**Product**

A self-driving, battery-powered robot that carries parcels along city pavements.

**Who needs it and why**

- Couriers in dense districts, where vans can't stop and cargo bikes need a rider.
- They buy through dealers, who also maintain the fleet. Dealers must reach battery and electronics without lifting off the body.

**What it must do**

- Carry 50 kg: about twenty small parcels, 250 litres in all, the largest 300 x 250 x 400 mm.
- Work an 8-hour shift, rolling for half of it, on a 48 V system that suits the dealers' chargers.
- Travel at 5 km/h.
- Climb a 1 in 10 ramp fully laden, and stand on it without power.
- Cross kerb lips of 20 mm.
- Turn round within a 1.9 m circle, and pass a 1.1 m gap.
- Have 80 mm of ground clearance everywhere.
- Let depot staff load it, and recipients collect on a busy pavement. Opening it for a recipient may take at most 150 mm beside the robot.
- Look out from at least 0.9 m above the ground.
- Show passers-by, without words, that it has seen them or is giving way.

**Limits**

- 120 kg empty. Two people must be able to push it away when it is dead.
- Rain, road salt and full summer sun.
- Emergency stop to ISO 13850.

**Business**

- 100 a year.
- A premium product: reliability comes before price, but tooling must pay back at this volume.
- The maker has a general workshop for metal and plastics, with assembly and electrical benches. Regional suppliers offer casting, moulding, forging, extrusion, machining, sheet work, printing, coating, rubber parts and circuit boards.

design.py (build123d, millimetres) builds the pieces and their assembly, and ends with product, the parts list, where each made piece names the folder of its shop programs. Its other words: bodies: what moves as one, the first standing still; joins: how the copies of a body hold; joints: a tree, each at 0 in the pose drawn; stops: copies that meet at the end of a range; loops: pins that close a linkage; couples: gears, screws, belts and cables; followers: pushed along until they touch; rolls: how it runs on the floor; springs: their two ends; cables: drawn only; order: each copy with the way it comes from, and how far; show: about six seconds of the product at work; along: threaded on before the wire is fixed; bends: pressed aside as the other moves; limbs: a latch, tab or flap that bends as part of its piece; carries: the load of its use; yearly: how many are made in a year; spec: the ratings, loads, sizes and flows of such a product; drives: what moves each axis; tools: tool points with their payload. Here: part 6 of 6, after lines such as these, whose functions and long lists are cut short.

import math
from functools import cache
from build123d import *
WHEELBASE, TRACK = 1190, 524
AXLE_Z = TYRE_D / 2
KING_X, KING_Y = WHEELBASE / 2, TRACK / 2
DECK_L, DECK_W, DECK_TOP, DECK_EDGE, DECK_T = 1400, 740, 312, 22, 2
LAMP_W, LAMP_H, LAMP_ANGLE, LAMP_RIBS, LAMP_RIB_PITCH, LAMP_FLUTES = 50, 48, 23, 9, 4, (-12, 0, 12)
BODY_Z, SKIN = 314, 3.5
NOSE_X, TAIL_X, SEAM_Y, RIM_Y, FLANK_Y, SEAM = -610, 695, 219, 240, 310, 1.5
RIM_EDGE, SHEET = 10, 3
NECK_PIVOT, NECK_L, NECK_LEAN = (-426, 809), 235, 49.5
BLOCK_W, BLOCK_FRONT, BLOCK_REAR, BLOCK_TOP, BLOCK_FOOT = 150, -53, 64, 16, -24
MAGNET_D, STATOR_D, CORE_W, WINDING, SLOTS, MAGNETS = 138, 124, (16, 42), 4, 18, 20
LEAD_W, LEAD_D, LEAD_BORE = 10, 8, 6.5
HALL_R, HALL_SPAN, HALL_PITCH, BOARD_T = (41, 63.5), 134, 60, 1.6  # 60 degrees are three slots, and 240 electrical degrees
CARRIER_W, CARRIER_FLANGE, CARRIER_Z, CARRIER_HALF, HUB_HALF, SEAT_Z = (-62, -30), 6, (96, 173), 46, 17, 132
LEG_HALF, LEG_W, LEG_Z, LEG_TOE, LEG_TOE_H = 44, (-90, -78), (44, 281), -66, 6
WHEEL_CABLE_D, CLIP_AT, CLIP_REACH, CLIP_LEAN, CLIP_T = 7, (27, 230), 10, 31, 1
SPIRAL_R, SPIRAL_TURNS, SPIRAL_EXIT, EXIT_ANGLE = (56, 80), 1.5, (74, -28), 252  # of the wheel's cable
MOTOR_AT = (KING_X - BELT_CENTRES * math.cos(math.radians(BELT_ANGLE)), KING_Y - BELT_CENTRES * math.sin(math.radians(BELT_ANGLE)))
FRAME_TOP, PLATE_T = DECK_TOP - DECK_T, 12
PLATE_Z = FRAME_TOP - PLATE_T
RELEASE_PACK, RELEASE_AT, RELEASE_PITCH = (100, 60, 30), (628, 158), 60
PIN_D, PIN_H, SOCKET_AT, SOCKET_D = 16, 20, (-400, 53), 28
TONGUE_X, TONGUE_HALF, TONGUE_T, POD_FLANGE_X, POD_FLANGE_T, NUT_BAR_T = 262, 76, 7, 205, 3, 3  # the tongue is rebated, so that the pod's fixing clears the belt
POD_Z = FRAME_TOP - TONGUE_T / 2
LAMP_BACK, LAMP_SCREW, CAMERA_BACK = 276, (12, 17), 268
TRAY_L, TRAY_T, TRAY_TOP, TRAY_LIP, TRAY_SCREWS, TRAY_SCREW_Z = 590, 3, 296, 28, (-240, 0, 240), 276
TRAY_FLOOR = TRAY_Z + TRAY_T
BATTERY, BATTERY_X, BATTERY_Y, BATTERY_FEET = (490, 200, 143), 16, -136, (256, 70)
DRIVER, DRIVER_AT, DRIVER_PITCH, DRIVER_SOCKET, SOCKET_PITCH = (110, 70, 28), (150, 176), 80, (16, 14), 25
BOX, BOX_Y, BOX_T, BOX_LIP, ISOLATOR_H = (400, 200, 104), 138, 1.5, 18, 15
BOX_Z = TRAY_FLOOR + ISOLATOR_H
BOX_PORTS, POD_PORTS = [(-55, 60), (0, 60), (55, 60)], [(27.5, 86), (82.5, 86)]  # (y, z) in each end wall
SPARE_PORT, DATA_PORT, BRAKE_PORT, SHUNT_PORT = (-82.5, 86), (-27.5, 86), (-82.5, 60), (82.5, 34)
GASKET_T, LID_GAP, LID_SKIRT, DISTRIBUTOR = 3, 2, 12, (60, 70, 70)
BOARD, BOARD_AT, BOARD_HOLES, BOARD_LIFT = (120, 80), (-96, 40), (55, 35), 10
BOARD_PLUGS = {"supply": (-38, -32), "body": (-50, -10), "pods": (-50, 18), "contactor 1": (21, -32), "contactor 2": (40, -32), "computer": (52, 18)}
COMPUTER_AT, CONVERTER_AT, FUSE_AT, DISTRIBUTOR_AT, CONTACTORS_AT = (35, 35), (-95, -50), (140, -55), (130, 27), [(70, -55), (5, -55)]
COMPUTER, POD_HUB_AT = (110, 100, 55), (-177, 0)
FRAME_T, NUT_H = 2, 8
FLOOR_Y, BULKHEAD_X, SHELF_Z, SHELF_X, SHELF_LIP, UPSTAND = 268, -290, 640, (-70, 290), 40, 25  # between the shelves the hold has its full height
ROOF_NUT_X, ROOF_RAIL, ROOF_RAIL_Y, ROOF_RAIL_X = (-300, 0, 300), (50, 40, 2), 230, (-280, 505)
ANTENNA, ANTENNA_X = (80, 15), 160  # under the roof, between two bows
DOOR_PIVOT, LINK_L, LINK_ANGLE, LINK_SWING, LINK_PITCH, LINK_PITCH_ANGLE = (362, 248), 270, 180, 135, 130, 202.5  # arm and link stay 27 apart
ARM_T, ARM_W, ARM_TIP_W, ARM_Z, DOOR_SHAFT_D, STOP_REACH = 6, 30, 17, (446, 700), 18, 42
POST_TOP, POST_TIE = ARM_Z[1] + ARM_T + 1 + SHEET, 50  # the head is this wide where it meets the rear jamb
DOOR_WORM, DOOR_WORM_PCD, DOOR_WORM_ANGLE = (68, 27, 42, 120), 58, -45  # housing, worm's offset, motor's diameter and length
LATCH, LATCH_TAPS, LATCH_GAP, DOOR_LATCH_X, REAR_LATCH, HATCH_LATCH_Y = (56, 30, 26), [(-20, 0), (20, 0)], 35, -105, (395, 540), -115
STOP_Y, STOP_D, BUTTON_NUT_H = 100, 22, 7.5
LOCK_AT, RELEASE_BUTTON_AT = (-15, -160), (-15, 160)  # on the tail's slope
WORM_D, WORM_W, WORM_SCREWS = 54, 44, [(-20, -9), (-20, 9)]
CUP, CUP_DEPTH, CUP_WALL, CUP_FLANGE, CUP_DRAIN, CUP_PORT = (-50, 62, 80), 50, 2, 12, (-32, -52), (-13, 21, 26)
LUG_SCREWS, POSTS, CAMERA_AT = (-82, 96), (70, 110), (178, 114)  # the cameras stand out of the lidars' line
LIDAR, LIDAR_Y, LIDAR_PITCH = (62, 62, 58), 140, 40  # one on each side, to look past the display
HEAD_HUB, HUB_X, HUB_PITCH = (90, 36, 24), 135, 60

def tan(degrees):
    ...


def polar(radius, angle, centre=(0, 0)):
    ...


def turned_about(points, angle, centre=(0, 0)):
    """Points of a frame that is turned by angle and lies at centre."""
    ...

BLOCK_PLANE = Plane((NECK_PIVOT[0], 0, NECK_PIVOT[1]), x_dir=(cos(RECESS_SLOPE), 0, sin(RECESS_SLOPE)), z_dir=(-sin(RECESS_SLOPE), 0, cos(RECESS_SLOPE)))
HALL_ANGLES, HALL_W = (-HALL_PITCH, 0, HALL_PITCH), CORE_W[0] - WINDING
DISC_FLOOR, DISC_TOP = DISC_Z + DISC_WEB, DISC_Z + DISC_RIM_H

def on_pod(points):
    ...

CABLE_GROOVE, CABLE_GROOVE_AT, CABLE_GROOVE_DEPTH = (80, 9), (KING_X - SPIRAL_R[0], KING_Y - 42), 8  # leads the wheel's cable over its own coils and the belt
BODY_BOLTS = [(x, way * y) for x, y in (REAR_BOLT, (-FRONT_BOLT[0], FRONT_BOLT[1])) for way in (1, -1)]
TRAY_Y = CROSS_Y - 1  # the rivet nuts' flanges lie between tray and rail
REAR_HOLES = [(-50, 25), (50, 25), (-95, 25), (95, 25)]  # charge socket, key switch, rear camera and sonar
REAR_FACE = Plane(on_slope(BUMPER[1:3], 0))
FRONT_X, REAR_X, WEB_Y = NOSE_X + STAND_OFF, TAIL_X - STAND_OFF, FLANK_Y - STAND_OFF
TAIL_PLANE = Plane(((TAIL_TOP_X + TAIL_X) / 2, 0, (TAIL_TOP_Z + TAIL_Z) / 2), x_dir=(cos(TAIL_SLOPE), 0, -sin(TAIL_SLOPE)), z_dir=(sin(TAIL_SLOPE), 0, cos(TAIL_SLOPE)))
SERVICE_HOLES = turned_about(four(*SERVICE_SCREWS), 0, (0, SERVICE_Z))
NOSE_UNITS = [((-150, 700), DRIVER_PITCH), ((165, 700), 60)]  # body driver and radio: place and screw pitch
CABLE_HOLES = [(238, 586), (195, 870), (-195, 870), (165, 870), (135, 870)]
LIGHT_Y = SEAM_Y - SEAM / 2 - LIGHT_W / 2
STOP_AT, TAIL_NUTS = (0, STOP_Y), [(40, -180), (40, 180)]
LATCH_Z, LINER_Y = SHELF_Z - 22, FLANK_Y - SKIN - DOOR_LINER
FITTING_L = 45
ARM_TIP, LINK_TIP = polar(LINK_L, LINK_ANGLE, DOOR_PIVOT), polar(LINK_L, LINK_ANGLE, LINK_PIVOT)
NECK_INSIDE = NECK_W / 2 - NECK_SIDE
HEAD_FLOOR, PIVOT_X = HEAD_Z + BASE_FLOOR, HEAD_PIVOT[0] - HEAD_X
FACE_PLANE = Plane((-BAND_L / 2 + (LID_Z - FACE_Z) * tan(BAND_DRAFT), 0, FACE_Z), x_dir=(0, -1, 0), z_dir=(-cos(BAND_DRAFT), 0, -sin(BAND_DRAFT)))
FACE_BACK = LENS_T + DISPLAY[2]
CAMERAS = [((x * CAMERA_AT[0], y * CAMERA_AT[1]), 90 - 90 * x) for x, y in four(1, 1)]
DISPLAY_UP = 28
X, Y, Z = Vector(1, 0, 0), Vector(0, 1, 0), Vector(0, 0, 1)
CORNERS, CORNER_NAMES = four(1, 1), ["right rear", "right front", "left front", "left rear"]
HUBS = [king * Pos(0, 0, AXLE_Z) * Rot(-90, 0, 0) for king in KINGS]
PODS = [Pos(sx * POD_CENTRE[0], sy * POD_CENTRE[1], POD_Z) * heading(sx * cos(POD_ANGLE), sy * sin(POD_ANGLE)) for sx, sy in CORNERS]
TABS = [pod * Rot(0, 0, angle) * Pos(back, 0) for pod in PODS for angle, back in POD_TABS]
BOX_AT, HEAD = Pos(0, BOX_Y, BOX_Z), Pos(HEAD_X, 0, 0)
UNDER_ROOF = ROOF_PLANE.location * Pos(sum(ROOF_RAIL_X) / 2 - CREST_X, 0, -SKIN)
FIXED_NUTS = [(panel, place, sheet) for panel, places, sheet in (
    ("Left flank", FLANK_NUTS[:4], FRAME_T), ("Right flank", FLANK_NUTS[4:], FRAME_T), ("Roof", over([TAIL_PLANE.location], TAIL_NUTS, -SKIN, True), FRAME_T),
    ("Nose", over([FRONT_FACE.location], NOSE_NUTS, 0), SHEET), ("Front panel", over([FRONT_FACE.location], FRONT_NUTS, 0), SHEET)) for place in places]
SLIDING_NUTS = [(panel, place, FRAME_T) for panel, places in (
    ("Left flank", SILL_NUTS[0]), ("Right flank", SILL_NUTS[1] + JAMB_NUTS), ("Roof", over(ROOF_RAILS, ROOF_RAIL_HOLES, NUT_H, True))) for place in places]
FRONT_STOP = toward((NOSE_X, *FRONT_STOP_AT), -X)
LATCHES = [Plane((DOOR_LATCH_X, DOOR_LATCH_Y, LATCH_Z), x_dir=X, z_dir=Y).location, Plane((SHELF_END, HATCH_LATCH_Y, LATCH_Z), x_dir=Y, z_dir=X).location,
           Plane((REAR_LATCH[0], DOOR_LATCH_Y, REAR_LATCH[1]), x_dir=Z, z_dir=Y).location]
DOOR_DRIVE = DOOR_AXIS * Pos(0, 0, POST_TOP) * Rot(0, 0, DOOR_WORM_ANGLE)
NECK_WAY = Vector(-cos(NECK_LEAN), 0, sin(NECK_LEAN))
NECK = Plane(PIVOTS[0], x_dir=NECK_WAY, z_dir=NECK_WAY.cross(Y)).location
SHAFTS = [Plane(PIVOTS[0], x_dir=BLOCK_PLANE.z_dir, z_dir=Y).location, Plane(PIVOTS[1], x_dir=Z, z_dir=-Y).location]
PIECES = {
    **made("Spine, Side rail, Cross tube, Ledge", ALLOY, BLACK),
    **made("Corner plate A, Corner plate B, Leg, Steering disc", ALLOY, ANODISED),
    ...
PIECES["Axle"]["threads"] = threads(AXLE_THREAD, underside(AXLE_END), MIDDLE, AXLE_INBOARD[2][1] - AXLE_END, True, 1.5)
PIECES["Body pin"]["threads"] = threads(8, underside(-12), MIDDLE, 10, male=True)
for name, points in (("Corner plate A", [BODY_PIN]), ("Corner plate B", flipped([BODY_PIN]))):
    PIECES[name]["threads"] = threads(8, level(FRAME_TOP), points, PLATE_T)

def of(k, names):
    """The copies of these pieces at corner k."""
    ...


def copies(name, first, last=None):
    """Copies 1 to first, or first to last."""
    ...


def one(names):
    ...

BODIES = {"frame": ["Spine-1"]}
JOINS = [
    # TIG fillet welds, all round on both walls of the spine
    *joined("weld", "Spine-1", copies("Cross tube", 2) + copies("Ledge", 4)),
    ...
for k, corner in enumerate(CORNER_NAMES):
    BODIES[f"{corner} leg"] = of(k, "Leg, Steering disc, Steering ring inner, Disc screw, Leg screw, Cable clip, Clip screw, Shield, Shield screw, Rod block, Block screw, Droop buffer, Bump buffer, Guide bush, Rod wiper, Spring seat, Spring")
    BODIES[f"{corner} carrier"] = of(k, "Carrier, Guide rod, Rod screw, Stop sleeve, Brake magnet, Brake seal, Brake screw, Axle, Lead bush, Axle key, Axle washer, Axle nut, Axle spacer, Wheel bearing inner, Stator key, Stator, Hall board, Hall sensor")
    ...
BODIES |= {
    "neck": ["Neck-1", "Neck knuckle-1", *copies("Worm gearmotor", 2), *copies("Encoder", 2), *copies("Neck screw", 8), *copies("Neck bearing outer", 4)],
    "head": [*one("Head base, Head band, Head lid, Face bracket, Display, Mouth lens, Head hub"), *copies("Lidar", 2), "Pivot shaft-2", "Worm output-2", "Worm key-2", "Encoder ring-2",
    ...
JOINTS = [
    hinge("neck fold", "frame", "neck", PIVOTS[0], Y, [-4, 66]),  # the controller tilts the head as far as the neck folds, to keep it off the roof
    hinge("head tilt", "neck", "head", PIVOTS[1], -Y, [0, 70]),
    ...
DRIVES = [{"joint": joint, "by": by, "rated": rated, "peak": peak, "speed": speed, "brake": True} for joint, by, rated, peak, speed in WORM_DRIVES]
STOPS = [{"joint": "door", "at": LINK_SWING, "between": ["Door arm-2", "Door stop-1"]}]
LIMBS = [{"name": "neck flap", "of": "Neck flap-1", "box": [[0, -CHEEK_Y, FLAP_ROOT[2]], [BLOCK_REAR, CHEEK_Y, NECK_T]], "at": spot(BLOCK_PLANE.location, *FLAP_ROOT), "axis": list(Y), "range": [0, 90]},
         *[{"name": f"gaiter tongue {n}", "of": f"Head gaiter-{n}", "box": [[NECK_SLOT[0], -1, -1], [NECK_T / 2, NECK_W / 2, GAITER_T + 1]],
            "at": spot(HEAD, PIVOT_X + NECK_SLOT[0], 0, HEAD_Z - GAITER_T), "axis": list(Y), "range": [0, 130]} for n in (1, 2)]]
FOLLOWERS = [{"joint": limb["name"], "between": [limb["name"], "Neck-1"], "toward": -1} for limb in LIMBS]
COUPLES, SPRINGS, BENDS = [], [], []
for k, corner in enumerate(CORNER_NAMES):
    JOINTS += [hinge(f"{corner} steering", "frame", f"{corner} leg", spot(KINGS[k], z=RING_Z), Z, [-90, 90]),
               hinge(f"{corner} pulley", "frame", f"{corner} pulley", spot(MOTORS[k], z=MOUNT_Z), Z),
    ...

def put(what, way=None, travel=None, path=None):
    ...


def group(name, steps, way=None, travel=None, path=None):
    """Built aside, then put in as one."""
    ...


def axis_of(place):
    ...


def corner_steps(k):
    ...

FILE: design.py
def pod_steps(k):
    at, out = lambda names: of(k, names), Plane(PODS[k]).x_dir
    shells, screws, name = at("Pod lower shell, Pod shell"), at("Lamp screw"), CORNER_NAMES[k]
    ways = [Plane(tab).x_dir for tab in TABS[3 * k:3 * k + 3]]
    return [*group(f"{name} pod", [put(shells[0]), put(at("Nut bar"), -Z, 5), put(at("Pod window"), Z, 45)], out, 120),
            *group(f"{name} bracket", [put(at("Pod bracket")), put(at("Pod camera"), out, 10), put(screws[2:4], -out, 10)], Z, 50), put(at("Bracket screw"), Z, 35),
            *[step for lamp, gasket, way, pair in zip(at("Pod lamp"), at("Lamp gasket"), ways[::2], (screws[:2], screws[4:]))
              for step in (*group(lamp.lower(), [put(lamp), put(gasket, way, 10)], way, 30), put(pair, -way, 10))],
            put(shells[1], Z, 45), put(at("Pod screw"), Z, 25)]


def by_door(point, first):
    """A way out of the cargo room: a first move, on to the middle, and through the door's opening."""
    point = point + first
    return [first, -Y * point.Y, X * (200 - point.X), Z * (560 - point.Z), Y * 400]


def straight(point, first):
    return [first]


def by_left(point, first):
    """A way out from a roof rail: down past its flange, and across the open left side. The tail's screws come straight."""
    return [first] if point.X > ROOF_RAIL_X[1] else [first * 1.7, -Y * 700]


def by_side(point, first):
    """A way out by the body's open right side: a first move, to between rear jamb and tail frame, and across."""
    return [first, X * (570 - point.X - first.X), Y * 700]


def panel_steps(panel, way, travel, way_out, more=()):
    """A panel gets its nuts aside, goes on, and is screwed from inside."""
    own = [(n, p) for n, (name, p, _) in enumerate(FIXED_NUTS + SLIDING_NUTS, 1) if name == panel]
    screw = lambda n: f"Panel screw-{n}" if n <= len(FIXED_NUTS) else f"Slide screw-{n - len(FIXED_NUTS)}"
    return [*group(panel.lower(), [put(f"{panel}-1"), *[put(f"Bonding nut-{n}", axis_of(p), 5) for n, p in own], *more], way, travel),
            *[put(screw(n), path=way_out(p.position, axis_of(p) * 35)) for n, p in own]]


def pivot_steps(k):
    """Drive, encoder, shaft and bearings at one end of the neck."""
    end, way = NECK_WAY * (2 * k - 1), axis_of(SHAFTS[k])
    n = k + 1
    steps = [put([f"Worm gearmotor-{n}", f"Worm output-{n}"], end, 190), put(copies("Neck screw", 2 * k + 1, 2 * k + 2), way, 22),
             put([f"Encoder-{n}", f"Encoder ring-{n}"], end, 65), put(copies("Neck screw", 2 * k + 5, 2 * k + 6), -way, 22),
             *group(f"pivot {n}", [put(f"Pivot shaft-{n}"), put(f"Worm key-{n}", Plane(SHAFTS[k]).x_dir, 8)], way, 135)]
    for i, sign in ((2 * k + 1, 1), (2 * k + 2, -1)):
        steps += [put([f"Neck bearing inner-{i}", f"Neck bearing outer-{i}"], way * sign, 20), put(f"Shim-{i}", way * sign, 12)]
    return steps


TRAY_STEPS = [put("Tray-1"), put(copies("Tub nut", 6), Z, 5), put(copies("Battery stud", 4) + copies("Isolator stud", 4), -Z, 20),
              *[step for k, (_, sy) in enumerate(CORNERS) for step in (put(of(k, "Corner driver"), -sy * Y, 10), put(of(k, "Driver screw"), sy * Y, 14))]]
BOX_STEPS = [put("Electronics box-1"), put(copies("Lid nut", 4), -Z, 5), put(copies("Board standoff", 4), -Z, 12), put(copies("Grommet", 9), -X, 10), put(copies("Grommet", 10, 17), X, 10),
             {"put": copies("Corner bead", 4), "in_place": "poured"},  # from a cartridge
             put([*one("Computer, Converter, Fuse block, Distributor, Pod hub"), *copies("Contactor", 2)], Z, 110), put(copies("Unit screw", 14), -Z, 12), put("Control board-1", Z, 100), put(copies("Board screw", 4), Z, 100)]
UP_BLOCK, FACE_WAY = BLOCK_PLANE.z_dir, FACE_PLANE.z_dir
FACE_STEPS = [put("Face bracket-1"), put(copies("Face nut", 2), Z, 5), put("Display-1", FACE_WAY, 10), put(copies("Display screw", 2), -FACE_WAY, 12)]
HEAD_STEPS = [put("Head base-1"), put("Head band-1", Z, 10), *group("face", FACE_STEPS, Z, 120), put(["Mouth lens-1", *copies("Eye lens", 2)], FACE_WAY, 15),
              put(["Head hub-1", *copies("Lidar", 2), *copies("Head camera", 4), *copies("Lid post", 4)], Z, 120), put(copies("Camera screw", 8) + copies("Base screw", 12), -Z, 12)]
ARM_STEPS = group("door arms", [put("Door shaft-1"), put("Door arm-1", -Z, 145), put("Door arm-2", Z, 60)], path=[Z * 12, X * -5 + Y * 8, Z * 88, Y * 100])
ARM_STEPS[1]["turn"] = {"at": [*DOOR_PIVOT, POST_TOP], "axis": list(Z), "angle": 90 - LINK_ANGLE}
HATCH_STEPS = [put("Hatch-1"), put("Hatch liner-1", -X, 10), put("Striker-2", -X, 25), put(copies("Hinge base", 2) + copies("Hinge leaf", 2), X, 25), put(copies("Leaf screw", 4), -X, 25)]
# The body is built, and bolted down, with its right side open, so that a straight driver reaches its screws.
BODY_STEPS = [
    put("Floor-1"), put(copies("Floor nut", 6), -Z, 5), put("Floor cover-1", Z, 120), put(copies("Floor screw", 6), Z, 20),
    put(one("Bulkhead, Shelf leg"), Z, 120), put("Door post-1", Z, 120), put("Shelf-1", path=[-Y * 3 + Z * 3, Z * 100]), put(one("Front leg, Front jamb, Rear jamb"), Z, 120),
    put("Front shelf-1", Z, 50), put("Nose frame-1", -X, 50), put("Tail frame-1", X, 60), put(copies("Roof rail", 2), Z, 45), put(copies("Roof bow", 4), path=[-Z * 60, -Y * 700]),
    put(copies("Floor plug", 12), Z, 10), put(copies("Service nut", 4), -X, 5), put("Body plug-1", path=[Z * 110, -Y * 700]), put(copies("Connector screw", 3, 4), -Z, 10),
    put(copies("Bulkhead grommet", 5), X, 10), put(one("Body driver, Radio"), -X, 10), put(copies("Bulkhead screw", 4), X, 12),
    put(["Latch-1", "Latch-3"], Y, 10), put(copies("Latch screw", 2), path=by_door(LATCHES[0].position, -Y * 14)), put(copies("Latch screw", 5, 6), path=by_door(LATCHES[2].position, -Y * 14)),
    put("Latch-2", X, 40), put(copies("Latch screw", 3, 4), path=by_side(LATCHES[1].position, -X * 14)),
    put("Shaft bush-1", Z, 8), put("Pin bush-4", -Z, 8), *ARM_STEPS, put("Worm key-3", X, 10), put("Door stop-1", -Z, 20), put("Stop nut-1", Z, 12), put(one("Door gearmotor, Door output"), Z, 50),
    put(copies("Door motor screw", 4), path=[-Z * 25, X * 100, Y * 300]), put("Door link-1", -Z, 10), put("Door pin-4", Z, 15),
    *group("door bracket", [put("Door bracket-1"), put("Pin bush-1", -Z, 8), put(copies("Pin bush", 2, 3), Z, 8)], Y, 110), put("Door pin-1", Z, 20), put(copies("Door pin", 2, 3), -Z, 20),
    put(["Hatch seal-1", *copies("Jamb seal", 2)], X, 15), put("Tail apron-1", X, 15), *group("hatch", HATCH_STEPS, X, 40), put(copies("Hinge screw", 4), path=by_side(X * REAR_X, -X * 16)),
    put(copies("Light bar", 2), -X, 10), put(copies("Light lens", 2), -X, 10),
    *panel_steps("Nose", -X, 60, straight, [put("Nose seal-1", -Z, 10), put("Stop button-2", -X, 50), put("Button nut-4", X, 50)]),
    put("Hinge block-1", UP_BLOCK, 60), put("Neck flap-1", UP_BLOCK, 20), *group("neck", [put("Neck-1"), *pivot_steps(0), *pivot_steps(1), put("Neck knuckle-1", axis_of(NECK), 30)], UP_BLOCK, 90),
    put("Hinge cap-1", path=[UP_BLOCK * 7, BLOCK_PLANE.x_dir * -30 + UP_BLOCK * 10, UP_BLOCK * 20, BLOCK_PLANE.x_dir * -120]), put(copies("Hinge bolt", 4), -UP_BLOCK, 45),
    *group("drain cup", [put("Drain cup-1"), put("Drain grommet-1", -UP_BLOCK, 10)], -UP_BLOCK, 20), {"put": ["Drain hose-1"], "in_place": "threaded"},
    *panel_steps("Front panel", -X, 30, straight, [put(one("Speaker, Front seal"), X, 10)]),
    *panel_steps("Roof", TAIL_PLANE.z_dir, 40, by_left, [put(["Antenna-1", *copies("Roof seal", 2)], -TAIL_PLANE.z_dir, 20),
                 put(one("Stop button, Hatch lock, Release button"), TAIL_PLANE.z_dir, 50), put(copies("Button nut", 3), -TAIL_PLANE.z_dir, 50)]),
    *panel_steps("Left flank", -Y, 100, by_door, [put("Left hem seal-1", -Z, 10)]),
    *group("head", HEAD_STEPS, Z, 130), put("Head lug-1", path=[-Y * 10, Z * 120]), put("Head lug-2", path=[Y * 10, Z * 120]),
    put(copies("Lug screw", 2), path=[-Z * 16, -Y * 250]), put(copies("Lug screw", 3, 4), path=[-Z * 16, Y * 250]), put("Head lid-1", Z, 15), put(copies("Head screw", 4), Z, 14),
    put("Head gaiter-1", path=[-Z * 3 + X * 2.6, Y * 250]), put("Head gaiter-2", path=[-Z * 3 + X * 2.6, -Y * 250]),
]
STAY_STEPS = [*group("rear stay", [put("Bumper stay-1"), put(copies("Tub nut", 7, 8), Z, 5), put("Release pack-1", Y, 10), put(copies("Pack screw", 2), -Y, 12)], -Z, 160),
              *group("front stay", [put("Bumper stay-2"), put(copies("Tub nut", 9, 10), Z, 5), put("Shunt regulator-1", -Y, 10), put(copies("Pack screw", 3, 4), Y, 12)], -Z, 160),
              put(copies("Stay screw", 4), -Z, 160)]
ORDER = [
    put("Spine-1"), put(copies("Cross tube", 2) + copies("Ledge", 4), Y, 320), put("Side rail-1", Y, 20), put("Side rail-2", -Y, 20),
    put(copies("Rivet nut", 3), -Y, 16), put(copies("Rivet nut", 4, 6), Y, 16), put(copies("Rivet nut", 7, 10), -Z, 16),
    *[step for k in range(4) for step in corner_steps(k)],
    *group("tray", TRAY_STEPS, -Z, 60), put(copies("Tray screw", 3), -Y, 20), put(copies("Tray screw", 4, 6), Y, 20),
    put("Battery-1", Z, 220), put(copies("Battery nut", 4), Z, 220), put(copies("Isolator", 4), Z, 220), *group("electronics", BOX_STEPS, Z, 200), put(copies("Box screw", 4), Z, 200),
    *group("lid", [put("Box lid-1"), put(["Lid gasket-1", *copies("Lid spacer", 4)], -Z, 15)], Z, 110), put(copies("Lid screw", 4), Z, 100), put(copies("Collar spacer", 8), -Z, 10),
    *group("collar", [put("Collar-1"), put(copies("Side guide", 2) + copies("End guide", 2), Z, 20), put("Hull seal-1", -Z, 15),
                      put(one("Charge socket, Key switch, Rear camera, Rear sonar"), REAR_FACE.z_dir, 50), put(copies("Button nut", 5, 8), -REAR_FACE.z_dir, 50)], -Z, 300), put(copies("Collar screw", 8), -Z, 35),
    *STAY_STEPS, put("Tub-1", -Z, 200), put(copies("Tub screw", 10), -Z, 14),
    *group("deck", [put("Deck-1"), put([*copies("Side strip", 2), *copies("End strip", 2), "Body socket-1"], -Z, 25), put(copies("Connector screw", 2), Z, 10)], Z, 40),
    put(copies("Deck screw", 4) + copies("Body pin", 2), Z, 16),
    *group("body", BODY_STEPS, Z, 100),
    *[put(f"Body bolt-{n}", path=by_door(Vector(x, y, BODY_Z), Z * 100)) for n, (x, y) in enumerate(BODY_BOLTS, 1)],
    put("Service cover-1", path=[X * (SHELF_X[0] + 13 - BULKHEAD_X), Z * 90, Y * 700]),
    *[put(f"Service screw-{n}", path=by_door(Vector(BULKHEAD_X, y, z), X * 20)) for n, (y, z) in enumerate(SERVICE_HOLES, 1)],
    *panel_steps("Right flank", Y, 100, by_door, [put("Door seal-1", -Y, 10), put("Right hem seal-1", -Z, 10)]),
    {"put": ["Seam bead-1"], "in_place": "poured"},  # from a cartridge
    # the door is bonded to its bracket in the opening, on shims that even its gap
    *group("door", [put("Door-1"), put("Door liner-1", -Y, 30), put(["Striker-1", "Striker-3"], -Y, 10)], Y, 80),
    *[step for k in range(4) for step in pod_steps(k)],
]


# ================================================================ cables
def cable(d, corners, bodies=("frame",), finish="black rubber"):
    """Straight runs joined by bends of 3.3 diameters. Each corner is on the body listed for it, the rest on the last."""
    points, through = [Vector(c) for c in corners], []
    for k, point in enumerate(points):
        before = (point - points[k - 1] if k else points[1] - point).normalized()
        after = (points[k + 1] - point).normalized() if k + 1 < len(points) else before
        reach = 3.3 * d * tan(before.get_angle(after) / 2)
        ends = [(point - before * reach, before), (point + after * reach, after)] if reach > 1 else [(point, after)]
        through += [[bodies[min(k, len(bodies) - 1)], [round(c, 2) for c in at], [round(c, 3) for c in way]] for at, way in ends]
    return {"d": d, "finish": finish, "through": through}


def within(frame, *points):
    return [(frame * Pos(*p)).position for p in points]


SOCKET_ENDS = [DRIVER_AT[0] + way * (DRIVER[0] / 2 + DRIVER_SOCKET[1]) for way in (-1, 1)]
SOCKET_LEVELS, SOCKET_Y = [DRIVER_AT[1] + k * SOCKET_PITCH for k in (-1, 0, 1)], TRAY_Y - TRAY_T - DRIVER[2] / 2


def wheel_cable(k):
    """Three phases of 1.5 mm2, brake and Hall cores. From the axle it runs in a loop to the clip on the leg's back, and up through the steering disc.
    There it lies as a loose spiral, which winds up and opens out as the wheel steers. It leaves by the plate's groove, and so never comes near the tyre."""
    sx, sy = CORNERS[k]
    carrier, leg = f"{CORNER_NAMES[k]} carrier", f"{CORNER_NAMES[k]} leg"
    (inner, outer), steps, lying, raised = SPIRAL_R, 18, DISC_FLOOR + WHEEL_CABLE_D / 2, PLATE_Z + CABLE_GROOVE_DEPTH / 2
    slant = [(x, LEG_W[0] - CLIP_T - WHEEL_CABLE_D / 2, z) for x, z in turned_about([(CLIP_REACH, -23), (CLIP_REACH, 32)], -CLIP_LEAN, CLIP_AT)]
    spiral = [(*polar(inner + (outer - inner) * n / steps, 180 - 360 * SPIRAL_TURNS * n / steps), lying) for n in range(steps, 0, -1)]
    on_leg = [(0, LEAD_W - 12, AXLE_Z), (0, -132, AXLE_Z), (8, -132, 173), *slant, (*SPIRAL_EXIT, lying), *spiral]
    leaving = [(-inner, 0, lying), (-inner, -12, lying), (-inner, -36, raised), (-inner, -146, raised), (-inner, -184, 287), (-112, -184, 287), (-130, -188, 228)]
    corners = [*[(KING_X + x, KING_Y + y, z) for x, y, z in on_leg + leaving], (325, 74, 228), (325, SOCKET_Y, 228), (250, SOCKET_Y, SOCKET_LEVELS[2]), (SOCKET_ENDS[1], SOCKET_Y, SOCKET_LEVELS[2])]
    return cable(WHEEL_CABLE_D, [(sx * x, sy * y, z) for x, y, z in corners], (carrier, carrier, *[leg] * (4 + steps // 2), "frame"))


def corner_cables(k):
    sx, sy = CORNERS[k]
    here = lambda *points: [(sx * x, sy * y, z) for x, y, z in points]
    pod = lambda *points: here(*[(x, y, POD_Z + z) for x, y, z in on_pod(points)])
    carrier, end, low, wall = (f"{CORNER_NAMES[k]} carrier",), SOCKET_ENDS[1], SOCKET_LEVELS[0], SOCKET_Y
    port, pod_port = within(BOX_AT, *[(sx * BOX[0] / 2, *ports[sy > 0]) for ports in (BOX_PORTS[1:], POD_PORTS)])
    outlet = DISTRIBUTOR_AT[0] + sx * DISTRIBUTOR[0] / 2
    inside = [(outlet, port.Y, port.Z)] if sx > 0 else [(outlet, port.Y, port.Z + 6), (-100, port.Y, port.Z + 6), port + X * 40]
    turn, (hub_x, hub_y) = 250 if sy > 0 else 340, [(-166, 14), (-166, 42), (-176, 27.5), (-176, -14)][k]
    from_hub = [*within(BOX_AT, (hub_x, hub_y, BOX_T + HEAD_HUB[2])), *within(BOX_AT, (hub_x, hub_y, POD_PORTS[0][1])), *[(-60 if sx > 0 else hub_x, pod_port.Y, pod_port.Z)] * (k != 2)]
    lead = lambda d, x, y, w, *onward: cable(d, within(HUBS[k], (x, y, LEAD_W - 14), (x, y, LEAD_W + w), (14, y, LEAD_W + w), *onward), carrier)
    lamp, lamp_side = (lambda a, z, r=LAMP_BACK: (*polar(r, a), z)), TONGUE_HALF + 3
    strip_z = DECK_TOP - DECK_EDGE + 2
    to_strip = [*pod(lamp(LAMP_ANGLE + 2, -12), (244, lamp_side + 4.2, 0), (130, lamp_side + 4.2, 0)), *here((450, 345, 298), (420, 362, strip_z), (380, 364, strip_z))] if sx == sy else \
               [*pod(lamp(2.5 - LAMP_ANGLE, -12), (244, -lamp_side, 0), (190, -lamp_side - 4, 0)), *here((685, 235, POD_Z), (694, 215, strip_z), (694, 190, strip_z))]
    return [
        cable(8, [*inside, (sx * turn, port.Y, port.Z), *here((turn, wall, port.Z), (end, wall, port.Z))], finish="orange rubber"),
        wheel_cable(k),
        *[lead(2.2, x, y, w, (26, 3 * y, HALL_W + 2), (STATOR_D / 2 - 20, to, HALL_W + 2.5)) for x, y, w, to in ((-2.2, 1.2, 1.6, 5), (-2.2, -1.2, 1.6, -2), (0.2, -1.2, -0.8, -6))],
        lead(2.4, 0.2, 1.2, -0.8, (24, 1.2, HALL_W - BOARD_T / 2), (HALL_R[0], 0, HALL_W - BOARD_T / 2)),
        cable(3, here((KING_X + 13, KING_Y + CARRIER_W[1], 179), (KING_X + 13, KING_Y - 48, 176), (KING_X + 5, KING_Y - 66, 155), (KING_X, KING_Y - 100, AXLE_Z + 3)), carrier),
        cable(6, here((MOTOR_AT[0] - 22, MOTOR_AT[1], 116), (352, MOTOR_AT[1], 116), (352, wall, low), (end, wall, low))),
        cable(5, [*from_hub, (sx * 255, pod_port.Y, pod_port.Z), (sx * 300, pod_port.Y, 240), *here((300, wall, 240), (367, wall, 240), (367, wall, 288), (408, 268, 288), (428, 300, POD_Z)),
                  *pod((130, lamp_side, 0), (232, lamp_side, 0), lamp(LAMP_ANGLE - 2.5, -12))]),
        *[cable(3, pod(lamp(way * LAMP_ANGLE, -18), lamp(way * LAMP_ANGLE, -18, 252), lamp(way * 5, -14, 252), (CAMERA_BACK, way * 8, -9.5))) for way in (-1, 1)],
        cable(3, to_strip),
    ]


def jumper(d, start, end, height, finish="black rubber"):
    """Up from one terminal in the electronics box, across, and down to another."""
    return cable(d, within(BOX_AT, start, (*start[:2], height), (*end[:2], height), end), finish=finish)


PLUGS = {name: (BOARD_AT[0] + x, BOARD_AT[1] + y, BOARD_LIFT + BOARD_T) for name, (x, y) in BOARD_PLUGS.items()}
(FUSE_X, FUSE_Y), FUSE_TOP, STUD_TOP, CONVERTER_TOP, DISTRIBUTOR_TOP = FUSE_AT, BOX_T + 26, BOX_T + 60, BOX_T + 35, BOX_T + DISTRIBUTOR[2]
BATTERY_END, SPARE_Y, SPARE_Z = BATTERY_X + BATTERY[0] / 2, BOX_Y + SPARE_PORT[0], BOX_Z + SPARE_PORT[1]
AUXILIARIES = [(x + 18, y - 16, BOX_T + 12) for x, y in CONTACTORS_AT]


def from_bumper(at):
    """From a sensor in the rear bumper, round the wheel well."""
    y = math.copysign(66, at[0])
    return [*within(REAR_FACE.location, (*at, -FITTING_L), (*at, -FITTING_L - 18)), (635, y, 203), (470, y, 203)]


BOX_CABLES = [
    cable(10, [(BATTERY_END + 8, BATTERY_Y, TRAY_FLOOR + 80), (315, BATTERY_Y, TRAY_FLOOR + 80), *within(BOX_AT, (315, *BOX_PORTS[0]), (FUSE_X + 20, *BOX_PORTS[0]), (FUSE_X + 10, FUSE_Y, FUSE_TOP))], finish="orange rubber"),
    *[cable(d, [*within(REAR_FACE.location, (*at, -FITTING_L), (*at, -100)), (470, at[0], z), (400, y, z), (BATTERY_END, y, z)]) for d, at, y, z in zip((7, 4), REAR_HOLES, (-56, -47), (214, 190))],
    cable(4, [*within(REAR_FACE.location, (REAR_HOLES[1][0] - 6, 25, -FITTING_L), (REAR_HOLES[1][0] - 6, 25, -80)), (645, 3, 214), (645, 3, RELEASE_AT[1] + RELEASE_PACK[1] / 2)]),
    cable(5, [(RELEASE_AT[0] - RELEASE_PACK[0] / 2, 3, RELEASE_AT[1]), (500, 3, RELEASE_AT[1]), (330, SPARE_Y, SPARE_Z),
              *within(BOX_AT, (150, *SPARE_PORT), (150, 10, SPARE_PORT[1] + 4), (150, 10, DISTRIBUTOR_TOP))]),

    cable(5, [*within(BOX_AT, (110, 10, DISTRIBUTOR_TOP), (110, 10, 92), (60, SPARE_PORT[0], 92), (-100, *SPARE_PORT), (-300, *SPARE_PORT)),
              (SOCKET_AT[0], SOCKET_AT[1] - 7, SPARE_Z), (SOCKET_AT[0], SOCKET_AT[1] - 7, FRAME_TOP - 26)], finish="orange rubber"),
    jumper(5, (FUSE_X - 22, FUSE_Y, FUSE_TOP), (CONTACTORS_AT[0][0] + 10, CONTACTORS_AT[0][1], STUD_TOP), 85, "red rubber"),
    jumper(5, (CONTACTORS_AT[0][0] - 10, CONTACTORS_AT[0][1], STUD_TOP), (CONTACTORS_AT[1][0] + 10, CONTACTORS_AT[1][1], STUD_TOP), 85, "red rubber"),
    jumper(5, (CONTACTORS_AT[1][0] - 10, CONTACTORS_AT[1][1], STUD_TOP), (DISTRIBUTOR_AT[0] - 22, DISTRIBUTOR_AT[1], DISTRIBUTOR_TOP), 92, "red rubber"),
    jumper(5, (FUSE_X - 4, FUSE_Y + 8, FUSE_TOP), (DISTRIBUTOR_AT[0], DISTRIBUTOR_AT[1] - 21, DISTRIBUTOR_TOP), 90),
    jumper(4, (COMPUTER_AT[0] + 51, COMPUTER_AT[1] + 35, BOX_T + 55), (DISTRIBUTOR_AT[0], DISTRIBUTOR_AT[1] + 21, DISTRIBUTOR_TOP), 88),
    jumper(4, (COMPUTER_AT[0] - 51, COMPUTER_AT[1] - 32, BOX_T + 55), (POD_HUB_AT[0] + 10, -36, BOX_T + HEAD_HUB[2]), 76),
    jumper(3, PLUGS["pods"], (POD_HUB_AT[0] - 8, 40, BOX_T + HEAD_HUB[2]), 45, "red rubber"),
    jumper(4, (FUSE_X - 14, FUSE_Y - 8, FUSE_TOP), (CONVERTER_AT[0] + 52, CONVERTER_AT[1] - 28, CONVERTER_TOP), 75, "red rubber"),
    jumper(4, (CONVERTER_AT[0] + 52, CONVERTER_AT[1] + 22, CONVERTER_TOP), (COMPUTER_AT[0] - 51, COMPUTER_AT[1] - 42, BOX_T + 55), 82),
    jumper(4, (CONVERTER_AT[0] - 52, CONVERTER_AT[1] + 20, CONVERTER_TOP), PLUGS["supply"], 52),
    jumper(3, PLUGS["computer"], (COMPUTER_AT[0] - 51, COMPUTER_AT[1], BOX_T + 55), 78),
    *[jumper(3, PLUGS[f"contactor {n}"], (x - 18, y + 16, BOX_T + 12), 94 + 2 * n) for n, (x, y) in enumerate(CONTACTORS_AT, 1)],
    cable(8, [*within(BOX_AT, PLUGS["body"], (*PLUGS["body"][:2], 42), (-164, *BOX_PORTS[0]), (-300, *BOX_PORTS[0])), (*SOCKET_AT, BOX_Z + 60), (*SOCKET_AT, FRAME_TOP - 26)]),
    cable(5, [*within(BOX_AT, (COMPUTER_AT[0] - 51, COMPUTER_AT[1] - 20, BOX_T + 55), (COMPUTER_AT[0] - 51, COMPUTER_AT[1] - 20, DATA_PORT[1]), (-140, *DATA_PORT), (-300, *DATA_PORT)),
              (SOCKET_AT[0], SOCKET_AT[1] + 7, BOX_Z + DATA_PORT[1]), (SOCKET_AT[0], SOCKET_AT[1] + 7, FRAME_TOP - 26)]),
    # the brake rail: distributor, both contactors' auxiliary contacts, body socket
    jumper(4, (DISTRIBUTOR_AT[0] - 10, DISTRIBUTOR_AT[1] - 28, DISTRIBUTOR_TOP), AUXILIARIES[0], 99, "yellow rubber"),
    jumper(3, (AUXILIARIES[0][0] - 36, *AUXILIARIES[0][1:]), AUXILIARIES[1], 40, "yellow rubber"),
    cable(5, [*within(BOX_AT, (AUXILIARIES[1][0] - 38, *AUXILIARIES[1][1:]), (AUXILIARIES[1][0] - 40, AUXILIARIES[1][1] - 4, BRAKE_PORT[1]), (-80, *BRAKE_PORT), (-300, *BRAKE_PORT)),
              (SOCKET_AT[0] + 7, SOCKET_AT[1], BOX_Z + BRAKE_PORT[1] + 10), (SOCKET_AT[0] + 7, SOCKET_AT[1], FRAME_TOP - 26)], finish="yellow rubber"),
    cable(6, [*within(BOX_AT, (148, 52, DISTRIBUTOR_TOP), (148, 52, 98), (-70, 70, 98), (-130, *SHUNT_PORT), (-300, *SHUNT_PORT)),
              (-345, 60, RELEASE_AT[1]), (-470, -3, RELEASE_AT[1]), (RELEASE_PACK[0] / 2 - RELEASE_AT[0], -3, RELEASE_AT[1])], finish="orange rubber"),
    cable(5, [*from_bumper(REAR_HOLES[2]), *within(BOX_AT, (330, *DATA_PORT), (150, *DATA_PORT), (110, -38, 99), (POD_HUB_AT[0] - 8, -38, 99), (POD_HUB_AT[0] - 8, -38, BOX_T + HEAD_HUB[2]))]),
    cable(5, [*from_bumper(REAR_HOLES[3]), *within(BOX_AT, (350, *BRAKE_PORT), (176, *BRAKE_PORT), (176, 0, 45), (DISTRIBUTOR_AT[0] + DISTRIBUTOR[0] / 2, 10, 45))]),
]
DRIVER_X, DRIVER_FACE, DRIVER_TOP = BULKHEAD_X - FRAME_T - DRIVER[2] / 2, BULKHEAD_X - FRAME_T - DRIVER[2], NOSE_UNITS[0][0][1] + DRIVER[1] / 2


def up_the_neck(y, *onward, unit_y=None):
    """From the top of a unit on the bulkhead into the drain cup, through a drip loop, and past the knuckle's edge into the neck, in front of its shaft."""
    start, port = unit_y or y - 135, BLOCK_FOOT - SKIN - SHEET - CUP_PORT[1]
    bundled = CUP_PORT[0] + 0.65 * (y + 13)
    return [(DRIVER_X, start, DRIVER_TOP - 5 * bool(unit_y)), (DRIVER_X - 10, start, 804), *within(BLOCK_PLANE.location, (96, bundled, port), (45, bundled, port), (-4, y, -74), (-6, y, -30), (-18, y, -8)),
            *within(NECK, (12, y, 19), *onward)]


def under_the_roof(y, *onward):
    hole = CABLE_HOLES[1][1]
    start = [(DRIVER_X, y, DRIVER_TOP)] if y < 0 else [(DRIVER_X, y - 305, DRIVER_TOP), (DRIVER_X, y - 305, 760), (DRIVER_X - 4, y, 760)]
    return [*start, (DRIVER_X - 4, y, hole), (-250, y, hole), (-200, y, 895), (450, y, 925), *onward]


def through_bulkhead(n):
    y, z = CABLE_HOLES[n]
    return [(DRIVER_X - 10, y, z), (-250, y, z), (-200, y, 893)]


IN_NECK = (*["frame"] * 7, "neck")
BODY_CABLES = [
    cable(8, [(*SOCKET_AT, BODY_Z + 26), (*SOCKET_AT, 390), (DRIVER_X, -190, 390), (DRIVER_X, -190, DRIVER_TOP - DRIVER[1])]),
    cable(5, [(SOCKET_AT[0], SOCKET_AT[1] + 7, BODY_Z + 26), (SOCKET_AT[0], SOCKET_AT[1] + 7, 390), (DRIVER_X, 190, 390), (DRIVER_X, 190, DRIVER_TOP - 65)]),
    *[cable(3, [(DRIVER_FACE, start, 678), (-450, start, 678), (-540, y, z), (x, y, z)])
      for start, x, y, z in ((-190, FRONT_X, -LIGHT_Y, 530), (-150, NOSE_X + SKIN + 20, 0, 460), (-110, FRONT_X, LIGHT_Y, 530))],
    cable(3, [(DRIVER_X, -95, 675), (DRIVER_X, 100, 640), (DRIVER_X - 4, *CABLE_HOLES[0]), (-160, *CABLE_HOLES[0]), (DOOR_LATCH_X - 18, 262, 586), (DOOR_LATCH_X - 18, 262, LATCH_Z - LATCH[1] / 2)]),
    cable(4, under_the_roof(-197.5, (666, -195, 770), (666, HATCH_LATCH_Y - 18, 700), (666, HATCH_LATCH_Y - 18, LATCH_Z + LATCH[1] / 2))),
    cable(3, [(666, HATCH_LATCH_Y + 18, LATCH_Z - LATCH[1] / 2), (666, HATCH_LATCH_Y + 18, 585), (630, HATCH_LATCH_Y + 18, 585), (620, 170, 632), (420, 170, 632),
              (REAR_LATCH[0] + 8, 256, 605), (REAR_LATCH[0] + 8, 256, REAR_LATCH[1] + LATCH[0] / 2)]),
    cable(6, under_the_roof(197.5, (560, 197.5, 830), *within(DOOR_DRIVE, *[(45 + DOOR_WORM[3] + more, DOOR_WORM[1], WORM_W / 2) for more in (45, 0)]))),
    cable(4, under_the_roof(192.5, *within(TAIL_PLANE.location, (0, STOP_Y + 4, -85), (0, STOP_Y + 4, -FITTING_L))), finish="yellow rubber"),
    # from the front stop button to the one on the tail
    cable(4, [*within(FRONT_STOP, (0, 0, -FITTING_L), (0, 0, -FITTING_L - 25)), (-345, -192.5, 750),
              *under_the_roof(-192.5, *within(TAIL_PLANE.location, (0, STOP_Y - 4, -85), (0, STOP_Y - 4, -FITTING_L)))[1:]], finish="yellow rubber"),
    cable(5, [(SOCKET_AT[0] + 7, SOCKET_AT[1], BODY_Z + 26), (SOCKET_AT[0] + 7, SOCKET_AT[1], 375), (DRIVER_X + 6, 100, 375), (DRIVER_X + 6, 100, 760), (DRIVER_X - 4, CABLE_HOLES[4][0], 810),
              *through_bulkhead(4), (450, CABLE_HOLES[4][0], 925), *within(TAIL_PLANE.location, (*RELEASE_BUTTON_AT, -95), (*RELEASE_BUTTON_AT, -FITTING_L))], finish="yellow rubber"),
    cable(4, within(TAIL_PLANE.location, *[(x + 6, y, z) for (x, y), z in ((RELEASE_BUTTON_AT, -FITTING_L), (RELEASE_BUTTON_AT, -68), (STOP_AT, -68), (STOP_AT, -FITTING_L))]), finish="yellow rubber"),
    cable(5, [*within(TAIL_PLANE.location, (*LOCK_AT, -FITTING_L), (*LOCK_AT, -105)), (666, HATCH_LATCH_Y + 18, 720), (666, HATCH_LATCH_Y + 18, LATCH_Z + LATCH[1] / 2)], finish="grey rubber"),
    cable(6, [(DRIVER_X, CABLE_HOLES[3][0], DRIVER_TOP - 5), *through_bulkhead(3), *within(UNDER_ROOF, (ANTENNA_X, CABLE_HOLES[3][0], -42), (ANTENNA_X, 75, -9), (ANTENNA_X, ANTENNA[0] / 2, -9))]),
    cable(3, up_the_neck(-28, (28, -28, 10), (20, 12 - NECK_INSIDE, 0)), IN_NECK),
    cable(4, up_the_neck(-14, (40, -14, 8), (20, NECK_INSIDE - WORM_W, 0)), IN_NECK),
    cable(4, up_the_neck(-21, (50, -24, 9), (NECK_L - 153, -28, 9)), IN_NECK),
    cable(3, up_the_neck(-8, (60, -2, 28), (170, -2, 28), (NECK_L - 45, 20, 10), (NECK_L - 20, NECK_INSIDE - 12, 0)), IN_NECK),
    cable(7, [*up_the_neck(0, (NECK_L + 12, 0, 17), unit_y=150), *within(HEAD, (PIVOT_X - 42, 0, 1040), (PIVOT_X - 30, -65, 1040), (HUB_X, -30, 1040), (HUB_X, -30, HEAD_FLOOR + HEAD_HUB[2]))], (*IN_NECK, "neck", "head")),
]


def from_hub(way, *onward):
    """From one end of the head's hub, along the floor; the points are given for the +y side."""
    z = HEAD_FLOOR + 8
    return cable(3, within(HEAD, *[(p[0], way * p[1], (*p, z)[2]) for p in ((onward[0][0], HEAD_HUB[0] / 2), *onward)]), ("head",))


def behind(n):
    at, angle = CAMERAS[n]
    return polar(-8, angle, at)


HEAD_ROUTES = [[(HUB_X + 8, CAMERA_AT[1]), behind(0)], [(HUB_X - 10, 86), (-95, 86), (-140, CAMERA_AT[1]), behind(1)], [(HUB_X - 3, 88), (92, LIDAR_Y), (LIDAR[0] / 2, LIDAR_Y)]]
HEAD_CABLES = [*[from_hub(way, *route) for way in (-1, 1) for route in HEAD_ROUTES],
               from_hub(1, (HUB_X - 15, 80), (-125, 80), *[tuple(p) for p in within(FACE_PLANE.location, (-80, DISPLAY_UP, -FACE_BACK - 30), (-80, DISPLAY_UP, -FACE_BACK))])]

# 48 V, 30 A (60 A peak): battery, 2 x 6 mm2, main fuse 50 A, two contactors in series, distributor; minus goes from the fuse block's stud to the distributor's bus.
#   From each of its four 25 A fuses one orange cable (2 x 2.5 mm2, CAN, brake rail) goes to a corner driver; the computer feeds its CAN taps.
#   Each corner driver: channel 1 to the hub motor (3 x 1.5 mm2) and its Hall board, its brake switch to the power-off brake, all by the wheel's cable;
#   channel 2 to the steering motor and its encoder.
#   From the 10 A fuse, 2 x 1.5 mm2 go through the body plug to the body driver: neck, head and door motors, each with its absolute encoder.
#   The shunt regulator (2 x 1.5 mm2) holds the bus under 56 V with what the wheels feed back while the contactors are open.
#   The key switch at "run" turns the battery on through its management board; the charge socket (54.6 V, 15 A) feeds that board's charge input.
# 12 V, 15 A: converter, fed through the 10 A tap ahead of the contactors, to computer and control board. The board fuses it for
#   the pod hub (3 A): one cable (12 V, Ethernet) to each pod, looped through both lamps to the camera and to one light strip, and one to the rear camera;
#   the rear sonar, on the distributor's CAN tap; and for the body plug (7 A, 3.9 A drawn): the body driver's logic, front lights, three latches and speaker;
#   the radio with its antenna under the roof, and from it the head hub with display, both lidars and four cameras.
#   Ethernet: computer to pod hub; computer through the body plug to the radio, and on to the head hub.
#   With no power at all, the hatch lock's Bowden cable opens the hatch's latch; covers, fuses and the door's inside releases are then reached through the hatch.
# 24 V, 2.7 A, the brake rail: the release pack makes it from the distributor's 48 V, or from its own cells for a quarter of an hour. No driver can make it.
#   Running: pack, auxiliary contacts of both contactors, body plug, third contacts of both stop buttons, body plug, distributor, the drivers' brake and torque-off inputs.
#   Pushing a dead robot: pack, key switch at "push" (battery off), body plug, release button on the tail, the same two stop contacts, and on as before.
#   So the brakes are open only while that button is held, and either stop button closes them and takes the torque off in both cases.
# Stop, 12 V, two channels: each loop passes one break contact of both buttons and feeds the coil of its own contactor. The control board pulses each loop
#   to find shorts, reads both mirror contacts, and drops both coils at any fault. Every motor lies behind the contactors; the brakes close, and all lamps stay lit.
# Each cable ends in a keyed plug or a ring terminal, and is tied to the frame beside each grommet and every 150; plugs and ties are left off
CABLES = [*[c for k in range(4) for c in corner_cables(k)], *BOX_CABLES, *BODY_CABLES, *HEAD_CABLES]


# ================================================================ the product
def steer(*angles):
    return {f"{corner} steering": angle for corner, angle in zip(CORNER_NAMES, angles)}


SPIN = round(math.degrees(math.atan2(WHEELBASE, TRACK)))  # every axle then points at the robot's middle

product = {
    "name": "Autonomous parcel delivery robot",
    "yearly": 100,
    "pieces": PIECES, "bodies": BODIES, "joins": JOINS, "joints": JOINTS, "drives": DRIVES, "couples": COUPLES, "stops": STOPS, "springs": SPRINGS, "bends": BENDS,
    "limbs": LIMBS, "followers": FOLLOWERS,
    "loops": [{"between": ["door link", "door"], "at": [*LINK_TIP, ARM_Z[1]], "axis": list(Z)}],
    "rolls": {"along": list(-X), "wheels": [[f"{corner} wheel", *of(k, "Tyre")] for k, corner in enumerate(CORNER_NAMES)]},
    "cables": CABLES, "order": ORDER,
    "tools": [{"on": "Floor-1", "at": [150, 0, 480], "payload_kg": 50}],
    "carries": [{"on": ["Floor cover-1"], "newtons": 300}, {"on": ["Shelf-1"], "newtons": 200}, {"on": ["Front shelf-1"], "newtons": 200}],
    "show": [{"move": {"roll": 700}, "seconds": 1.5},
             {"move": {**steer(-SPIN, SPIN, -SPIN, SPIN), "head tilt": 20}, "seconds": 1},
             {"move": {**steer(90, 90, 90, 90), "neck fold": 55, "head tilt": 55}, "seconds": 1},
             {"move": {"door": LINK_SWING, "hatch": 90}, "seconds": 1.3},
             {"move": {"door": 0, "hatch": 0, **steer(0, 0, 0, 0), "neck fold": 0, "head tilt": 0}, "seconds": 1.3},
             {"light": True, "seconds": 0.4}],
    "spec": {"grams": 120000, "volts": 48, "run_hours": 8},
}
